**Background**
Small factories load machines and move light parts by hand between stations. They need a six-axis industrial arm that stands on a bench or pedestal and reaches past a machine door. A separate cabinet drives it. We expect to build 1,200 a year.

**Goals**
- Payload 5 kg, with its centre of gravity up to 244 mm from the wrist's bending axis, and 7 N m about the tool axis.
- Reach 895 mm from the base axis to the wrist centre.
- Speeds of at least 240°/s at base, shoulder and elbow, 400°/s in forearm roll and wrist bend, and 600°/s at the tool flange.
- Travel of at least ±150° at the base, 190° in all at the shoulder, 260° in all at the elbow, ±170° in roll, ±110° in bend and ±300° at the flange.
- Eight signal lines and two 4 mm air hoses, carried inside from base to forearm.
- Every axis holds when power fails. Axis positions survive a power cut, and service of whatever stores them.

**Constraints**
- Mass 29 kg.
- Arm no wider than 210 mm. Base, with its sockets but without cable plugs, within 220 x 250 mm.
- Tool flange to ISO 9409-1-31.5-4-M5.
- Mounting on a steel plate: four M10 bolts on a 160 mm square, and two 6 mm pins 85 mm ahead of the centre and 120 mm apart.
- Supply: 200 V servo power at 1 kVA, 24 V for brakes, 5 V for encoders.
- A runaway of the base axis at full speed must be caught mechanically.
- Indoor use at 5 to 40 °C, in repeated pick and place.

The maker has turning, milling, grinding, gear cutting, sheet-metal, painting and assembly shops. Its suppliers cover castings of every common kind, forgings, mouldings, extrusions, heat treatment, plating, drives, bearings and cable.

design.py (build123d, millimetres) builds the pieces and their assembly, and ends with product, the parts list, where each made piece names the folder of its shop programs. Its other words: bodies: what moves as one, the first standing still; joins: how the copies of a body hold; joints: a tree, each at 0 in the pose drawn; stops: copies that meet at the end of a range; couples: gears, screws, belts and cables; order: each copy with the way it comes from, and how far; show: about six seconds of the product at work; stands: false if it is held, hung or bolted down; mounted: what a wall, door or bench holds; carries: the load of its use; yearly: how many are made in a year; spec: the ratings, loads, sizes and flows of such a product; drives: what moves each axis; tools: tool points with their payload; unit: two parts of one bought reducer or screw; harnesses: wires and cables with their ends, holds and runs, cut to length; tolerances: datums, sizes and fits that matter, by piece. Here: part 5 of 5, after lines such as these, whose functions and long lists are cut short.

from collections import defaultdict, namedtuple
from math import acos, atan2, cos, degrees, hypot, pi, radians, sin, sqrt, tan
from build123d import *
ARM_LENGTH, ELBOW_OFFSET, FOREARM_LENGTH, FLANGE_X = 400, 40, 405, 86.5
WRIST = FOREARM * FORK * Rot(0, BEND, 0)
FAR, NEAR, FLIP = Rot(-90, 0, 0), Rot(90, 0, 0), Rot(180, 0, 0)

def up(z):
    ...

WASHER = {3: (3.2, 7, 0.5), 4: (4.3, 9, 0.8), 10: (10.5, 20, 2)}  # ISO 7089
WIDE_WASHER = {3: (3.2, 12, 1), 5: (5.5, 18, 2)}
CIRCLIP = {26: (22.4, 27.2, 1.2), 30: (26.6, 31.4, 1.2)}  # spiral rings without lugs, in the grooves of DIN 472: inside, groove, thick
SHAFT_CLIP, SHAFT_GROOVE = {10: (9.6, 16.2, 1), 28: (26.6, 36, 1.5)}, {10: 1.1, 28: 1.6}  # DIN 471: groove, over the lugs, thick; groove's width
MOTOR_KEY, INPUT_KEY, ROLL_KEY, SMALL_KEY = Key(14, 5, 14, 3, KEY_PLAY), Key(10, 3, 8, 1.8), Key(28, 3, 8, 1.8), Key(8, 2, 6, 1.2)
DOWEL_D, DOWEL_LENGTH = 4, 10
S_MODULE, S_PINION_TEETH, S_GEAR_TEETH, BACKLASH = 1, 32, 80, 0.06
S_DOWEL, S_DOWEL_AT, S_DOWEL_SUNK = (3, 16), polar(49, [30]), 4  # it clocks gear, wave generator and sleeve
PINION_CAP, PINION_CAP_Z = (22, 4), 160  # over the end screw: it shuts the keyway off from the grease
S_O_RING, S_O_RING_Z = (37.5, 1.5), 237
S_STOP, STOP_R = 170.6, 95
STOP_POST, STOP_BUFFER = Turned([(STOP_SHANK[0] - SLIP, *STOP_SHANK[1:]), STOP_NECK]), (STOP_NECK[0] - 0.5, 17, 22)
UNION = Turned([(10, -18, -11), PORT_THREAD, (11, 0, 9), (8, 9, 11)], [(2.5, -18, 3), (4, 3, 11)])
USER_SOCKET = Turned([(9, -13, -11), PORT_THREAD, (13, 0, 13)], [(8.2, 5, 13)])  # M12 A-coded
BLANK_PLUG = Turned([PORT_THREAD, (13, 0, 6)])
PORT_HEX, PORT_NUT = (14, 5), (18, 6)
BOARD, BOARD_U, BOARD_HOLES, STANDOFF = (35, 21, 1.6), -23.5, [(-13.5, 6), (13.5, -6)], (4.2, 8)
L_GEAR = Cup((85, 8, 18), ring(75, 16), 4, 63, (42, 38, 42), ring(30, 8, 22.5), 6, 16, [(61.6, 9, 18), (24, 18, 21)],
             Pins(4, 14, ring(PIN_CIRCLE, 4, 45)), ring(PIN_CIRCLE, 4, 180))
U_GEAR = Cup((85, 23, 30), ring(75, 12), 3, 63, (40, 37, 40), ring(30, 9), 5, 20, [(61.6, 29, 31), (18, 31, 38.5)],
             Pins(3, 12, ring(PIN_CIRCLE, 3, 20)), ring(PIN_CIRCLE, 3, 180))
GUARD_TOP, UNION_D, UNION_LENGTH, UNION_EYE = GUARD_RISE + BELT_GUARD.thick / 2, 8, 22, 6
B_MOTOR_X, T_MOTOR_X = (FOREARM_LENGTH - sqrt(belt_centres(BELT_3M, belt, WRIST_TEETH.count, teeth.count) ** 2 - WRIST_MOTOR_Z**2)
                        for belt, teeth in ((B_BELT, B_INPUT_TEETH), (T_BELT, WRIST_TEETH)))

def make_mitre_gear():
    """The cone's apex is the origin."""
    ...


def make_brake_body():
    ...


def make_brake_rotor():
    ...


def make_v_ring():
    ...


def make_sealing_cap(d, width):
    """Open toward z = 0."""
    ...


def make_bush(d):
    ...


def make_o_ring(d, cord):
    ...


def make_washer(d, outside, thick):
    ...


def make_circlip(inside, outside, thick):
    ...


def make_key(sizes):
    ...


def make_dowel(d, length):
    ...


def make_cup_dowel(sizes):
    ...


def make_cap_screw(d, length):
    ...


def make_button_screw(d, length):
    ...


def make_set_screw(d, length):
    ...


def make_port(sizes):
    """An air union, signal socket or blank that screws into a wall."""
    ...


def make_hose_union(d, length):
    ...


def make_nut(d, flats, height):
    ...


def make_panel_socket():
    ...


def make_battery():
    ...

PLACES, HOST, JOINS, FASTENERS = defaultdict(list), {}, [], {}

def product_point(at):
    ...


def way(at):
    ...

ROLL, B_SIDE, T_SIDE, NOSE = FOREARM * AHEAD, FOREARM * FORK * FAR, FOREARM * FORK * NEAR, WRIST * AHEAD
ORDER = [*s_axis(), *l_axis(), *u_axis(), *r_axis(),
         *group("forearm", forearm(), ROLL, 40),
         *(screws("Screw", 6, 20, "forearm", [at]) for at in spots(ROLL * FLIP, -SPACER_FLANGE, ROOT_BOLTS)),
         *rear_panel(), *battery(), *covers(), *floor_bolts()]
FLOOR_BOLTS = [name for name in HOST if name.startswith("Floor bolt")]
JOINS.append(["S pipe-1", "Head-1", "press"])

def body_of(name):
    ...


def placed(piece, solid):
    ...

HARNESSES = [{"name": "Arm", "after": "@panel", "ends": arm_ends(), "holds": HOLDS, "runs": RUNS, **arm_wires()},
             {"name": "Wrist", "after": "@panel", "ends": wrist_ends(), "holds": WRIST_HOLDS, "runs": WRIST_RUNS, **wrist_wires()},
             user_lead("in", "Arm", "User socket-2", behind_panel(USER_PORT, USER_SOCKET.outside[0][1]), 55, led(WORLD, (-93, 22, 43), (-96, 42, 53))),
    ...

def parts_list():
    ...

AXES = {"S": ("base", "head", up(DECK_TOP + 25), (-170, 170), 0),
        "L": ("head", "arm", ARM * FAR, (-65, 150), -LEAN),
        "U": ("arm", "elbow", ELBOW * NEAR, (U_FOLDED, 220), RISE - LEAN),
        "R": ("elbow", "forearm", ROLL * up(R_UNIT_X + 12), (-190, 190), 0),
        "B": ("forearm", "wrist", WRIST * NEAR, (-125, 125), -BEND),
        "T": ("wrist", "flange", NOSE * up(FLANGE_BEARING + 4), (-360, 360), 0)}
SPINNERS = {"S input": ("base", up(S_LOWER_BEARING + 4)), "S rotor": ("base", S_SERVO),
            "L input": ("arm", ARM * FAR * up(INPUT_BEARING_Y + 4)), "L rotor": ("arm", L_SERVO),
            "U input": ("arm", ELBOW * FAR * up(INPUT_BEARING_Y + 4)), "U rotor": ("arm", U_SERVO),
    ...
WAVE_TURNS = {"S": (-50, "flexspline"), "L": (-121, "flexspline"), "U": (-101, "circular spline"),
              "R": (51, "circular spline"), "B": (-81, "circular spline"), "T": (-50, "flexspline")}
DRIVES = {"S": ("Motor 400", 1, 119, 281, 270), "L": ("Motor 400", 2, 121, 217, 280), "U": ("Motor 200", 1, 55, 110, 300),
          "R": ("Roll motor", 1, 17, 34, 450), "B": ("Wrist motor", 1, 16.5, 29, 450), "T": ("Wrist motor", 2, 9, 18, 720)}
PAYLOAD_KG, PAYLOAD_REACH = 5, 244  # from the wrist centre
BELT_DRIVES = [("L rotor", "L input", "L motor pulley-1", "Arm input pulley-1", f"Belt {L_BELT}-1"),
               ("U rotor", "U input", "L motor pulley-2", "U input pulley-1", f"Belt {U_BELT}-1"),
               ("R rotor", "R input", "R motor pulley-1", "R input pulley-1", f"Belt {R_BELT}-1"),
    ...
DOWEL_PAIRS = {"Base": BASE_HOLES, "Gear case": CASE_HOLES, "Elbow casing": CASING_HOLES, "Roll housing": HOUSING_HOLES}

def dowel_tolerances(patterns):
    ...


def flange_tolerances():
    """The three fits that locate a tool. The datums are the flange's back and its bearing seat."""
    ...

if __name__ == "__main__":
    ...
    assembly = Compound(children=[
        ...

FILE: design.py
        *placed("Button screw M4x16", make_button_screw(4, 16)),  # Button screw M4x16
        *placed("Set screw M3x4", make_set_screw(3, 4)),  # Set screw M3x4
        *placed("Set screw M8x8", make_set_screw(8, 8)),  # Set screw M8x8
        *placed("Set screw M4x4", make_set_screw(4, 4)),  # Set screw M4x4
        *placed("Screw M4x14", make_cap_screw(4, 14)),  # Screw M4x14
        *placed("Button screw M3x10", make_button_screw(3, 10)),  # Button screw M3x10
        *placed("Screw M3x20", make_cap_screw(3, 20)),  # Screw M3x20
        *placed("Screw M3x12", make_cap_screw(3, 12)),  # Screw M3x12
        *placed("Brass plug M5x6", make_button_screw(5, 6)),  # Brass plug M5x6
        *placed("Screw M3x40", make_cap_screw(3, 40)),  # Screw M3x40
        *placed("Screw M4x6", make_cap_screw(4, 6)),  # Screw M4x6
        *placed("Screw M3x8", make_cap_screw(3, 8)),  # Screw M3x8
        *placed("Screw M6x20", make_cap_screw(6, 20)),  # Screw M6x20
        *placed("Button screw M3x4", make_button_screw(3, 4)),  # Button screw M3x4
        *placed("Floor bolt M10x20", make_cap_screw(10, 20)),  # Floor bolt M10x20
        *placed("Brake body", make_brake_body()),  # Brake body
        *placed("Brake rotor", make_brake_rotor()),  # Brake rotor
        *placed("Mitre gear", make_mitre_gear()),  # Mitre gear
        *placed("V ring", make_v_ring()),  # V ring
        *placed("Sealing cap", make_sealing_cap(*PINION_CAP)),  # Sealing cap
        *placed("Cable bush 18", make_bush(18)),  # Cable bush 18
        *placed("Cable bush 34", make_bush(34)),  # Cable bush 34
        *placed("Cable bush 56", make_bush(56)),  # Cable bush 56
        *placed("Cable bush 66", make_bush(66)),  # Cable bush 66
        *placed("O ring", make_o_ring(*S_O_RING)),  # O ring
        *placed("Stop buffer", make_washer(*STOP_BUFFER)),  # Stop buffer
        *placed("Circlip 26", make_circlip(*CIRCLIP[26])),  # Circlip 26
        *placed("Circlip 30", make_circlip(*CIRCLIP[30])),  # Circlip 30
        *placed("Shaft clip 10", make_circlip(*SHAFT_CLIP[10])),  # Shaft clip 10
        *placed("Shaft clip 28", make_circlip(*SHAFT_CLIP[28])),  # Shaft clip 28
        *placed("Key", make_key(INPUT_KEY)),  # Key
        *placed("Small key", make_key(SMALL_KEY)),  # Small key
        *placed("Dowel", make_dowel(DOWEL_D, DOWEL_LENGTH)),  # Dowel
        *placed("Stack dowel", make_dowel(*S_DOWEL)),  # Stack dowel
        *placed("Cup dowel 4", make_cup_dowel(L_GEAR.pins)),  # Cup dowel 4
        *placed("Cup dowel 3", make_cup_dowel(U_GEAR.pins)),  # Cup dowel 3
        *placed("Washer M3", make_washer(*WASHER[3])),  # Washer M3
        *placed("Washer M4", make_washer(*WASHER[4])),  # Washer M4
        *placed("Washer M10", make_washer(*WASHER[10])),  # Washer M10
        *placed("End washer M3", make_washer(*WIDE_WASHER[3])),  # End washer M3
        *placed("End washer M5", make_washer(*WIDE_WASHER[5])),  # End washer M5
        *placed("Standoff", make_washer(3, *STANDOFF)),  # Standoff
        *placed("Panel socket", make_panel_socket()),  # Panel socket
        *placed("Air union", make_port(UNION)),  # Air union
        *placed("Hose union", make_hose_union(UNION_D, UNION_LENGTH)),  # Hose union
        *placed("User socket", make_port(USER_SOCKET)),  # User socket
        *placed("Blank plug", make_port(BLANK_PLUG)),  # Blank plug
        *placed("Port nut", make_nut(12, *PORT_NUT)),  # Port nut
        *placed("Nut M3", make_nut(3, 5.5, 2.4)),  # Nut M3
        *placed("Battery", make_battery()),  # Battery
    ])

product = {
    "name": "Six-axis handling robot, 5 kg, long reach",
    "yearly": 1200,
    "pieces": parts_list(),
    "bodies": {body: [name for name in HOST if body_of(name) == body] for body in ["base", *(axis[1] for axis in AXES.values()), *SPINNERS]},
    "joins": JOINS,
    "tolerances": {piece: dowel_tolerances(patterns) for piece, patterns in DOWEL_PAIRS.items()} | {"Tool flange": flange_tolerances()},
    "joints": [*({"name": name, "type": "hinge", "on": on, "moves": moves, "at": product_point(at), "axis": way(at), "range": [end - drawn for end in span]}
                 for name, (on, moves, at, span, drawn) in AXES.items()),
               *({"name": name, "type": "hinge", "on": on, "moves": name, "at": product_point(at), "axis": way(at)} for name, (on, at) in SPINNERS.items())],
    "stops": [{"joint": "S", "at": at, "between": ["Head-1", "Stop buffer-1"]} for at in (-S_STOP, S_STOP)],
    "couples": [*({"follows": f"{axis} input", "drive": axis, "ratio": turns, "between": [f"{axis} wave generator-1", f"{axis} {output}-1"], "unit": True}
                  for axis, (turns, output) in WAVE_TURNS.items()),
                {"follows": "S rotor", "drive": "S input", "ratio": -S_GEAR_TEETH / S_PINION_TEETH, "between": ["S pinion-1", "S gear-1"]},
                {"follows": "cross shaft", "drive": "T input", "ratio": -1, "between": ["Mitre gear-2", "Mitre gear-1"]},
                *({"follows": follower, "drive": driver, "between": [driven, driving], "belt": band} for follower, driver, driven, driving, band in BELT_DRIVES)],
    "drives": [{"joint": axis, "by": [f"{motor} stator-{n}", f"{motor} rotor-{n}"], "rated": rated, "peak": peak, "speed": speed, "brake": True,
                **({"with": "B"} if axis == "T" else {})} for axis, (motor, n, rated, peak, speed) in DRIVES.items()],
    "tools": [{"on": "Tool flange-1", "at": product_point(NOSE * up(FLANGE_X)), "payload_kg": PAYLOAD_KG}],
    "harnesses": HARNESSES,
    "order": ORDER,
    "show": [{"move": {"S": -60, "L": 65, "U": 10, "B": 37}, "seconds": 1.3},
             {"move": {"L": 78, "U": 14, "B": 46, "T": 90}, "seconds": 0.7},
             {"move": {"S": 10, "L": 20, "U": 35, "R": 120, "B": 135, "T": -90}, "seconds": 1.5},
             {"move": {"S": 75, "L": 72, "U": 22, "R": 0, "B": 32, "T": 270}, "seconds": 1.4},
             {"move": {"S": 0, "L": 0, "U": 0, "B": 0, "T": 0}, "seconds": 1.3}],
    "spec": {"grams": 29000, "volts": 200, "watts": 1000, "mates": [["Tool flange-1", "PCD 31.5"], ["Base-1", "holes 160"]],
             "loads": [{"on": "Tool flange-1", "newtons": 9.8 * PAYLOAD_KG, "way": way(WRIST * FLIP), "at": product_point(NOSE * up(PAYLOAD_REACH))}]},
    "carries": [{"on": ["Tool flange-1"], "newtons": 9.8 * PAYLOAD_KG}],
    "stands": False,
    "mounted": ["Base-1", *FLOOR_BOLTS],
}
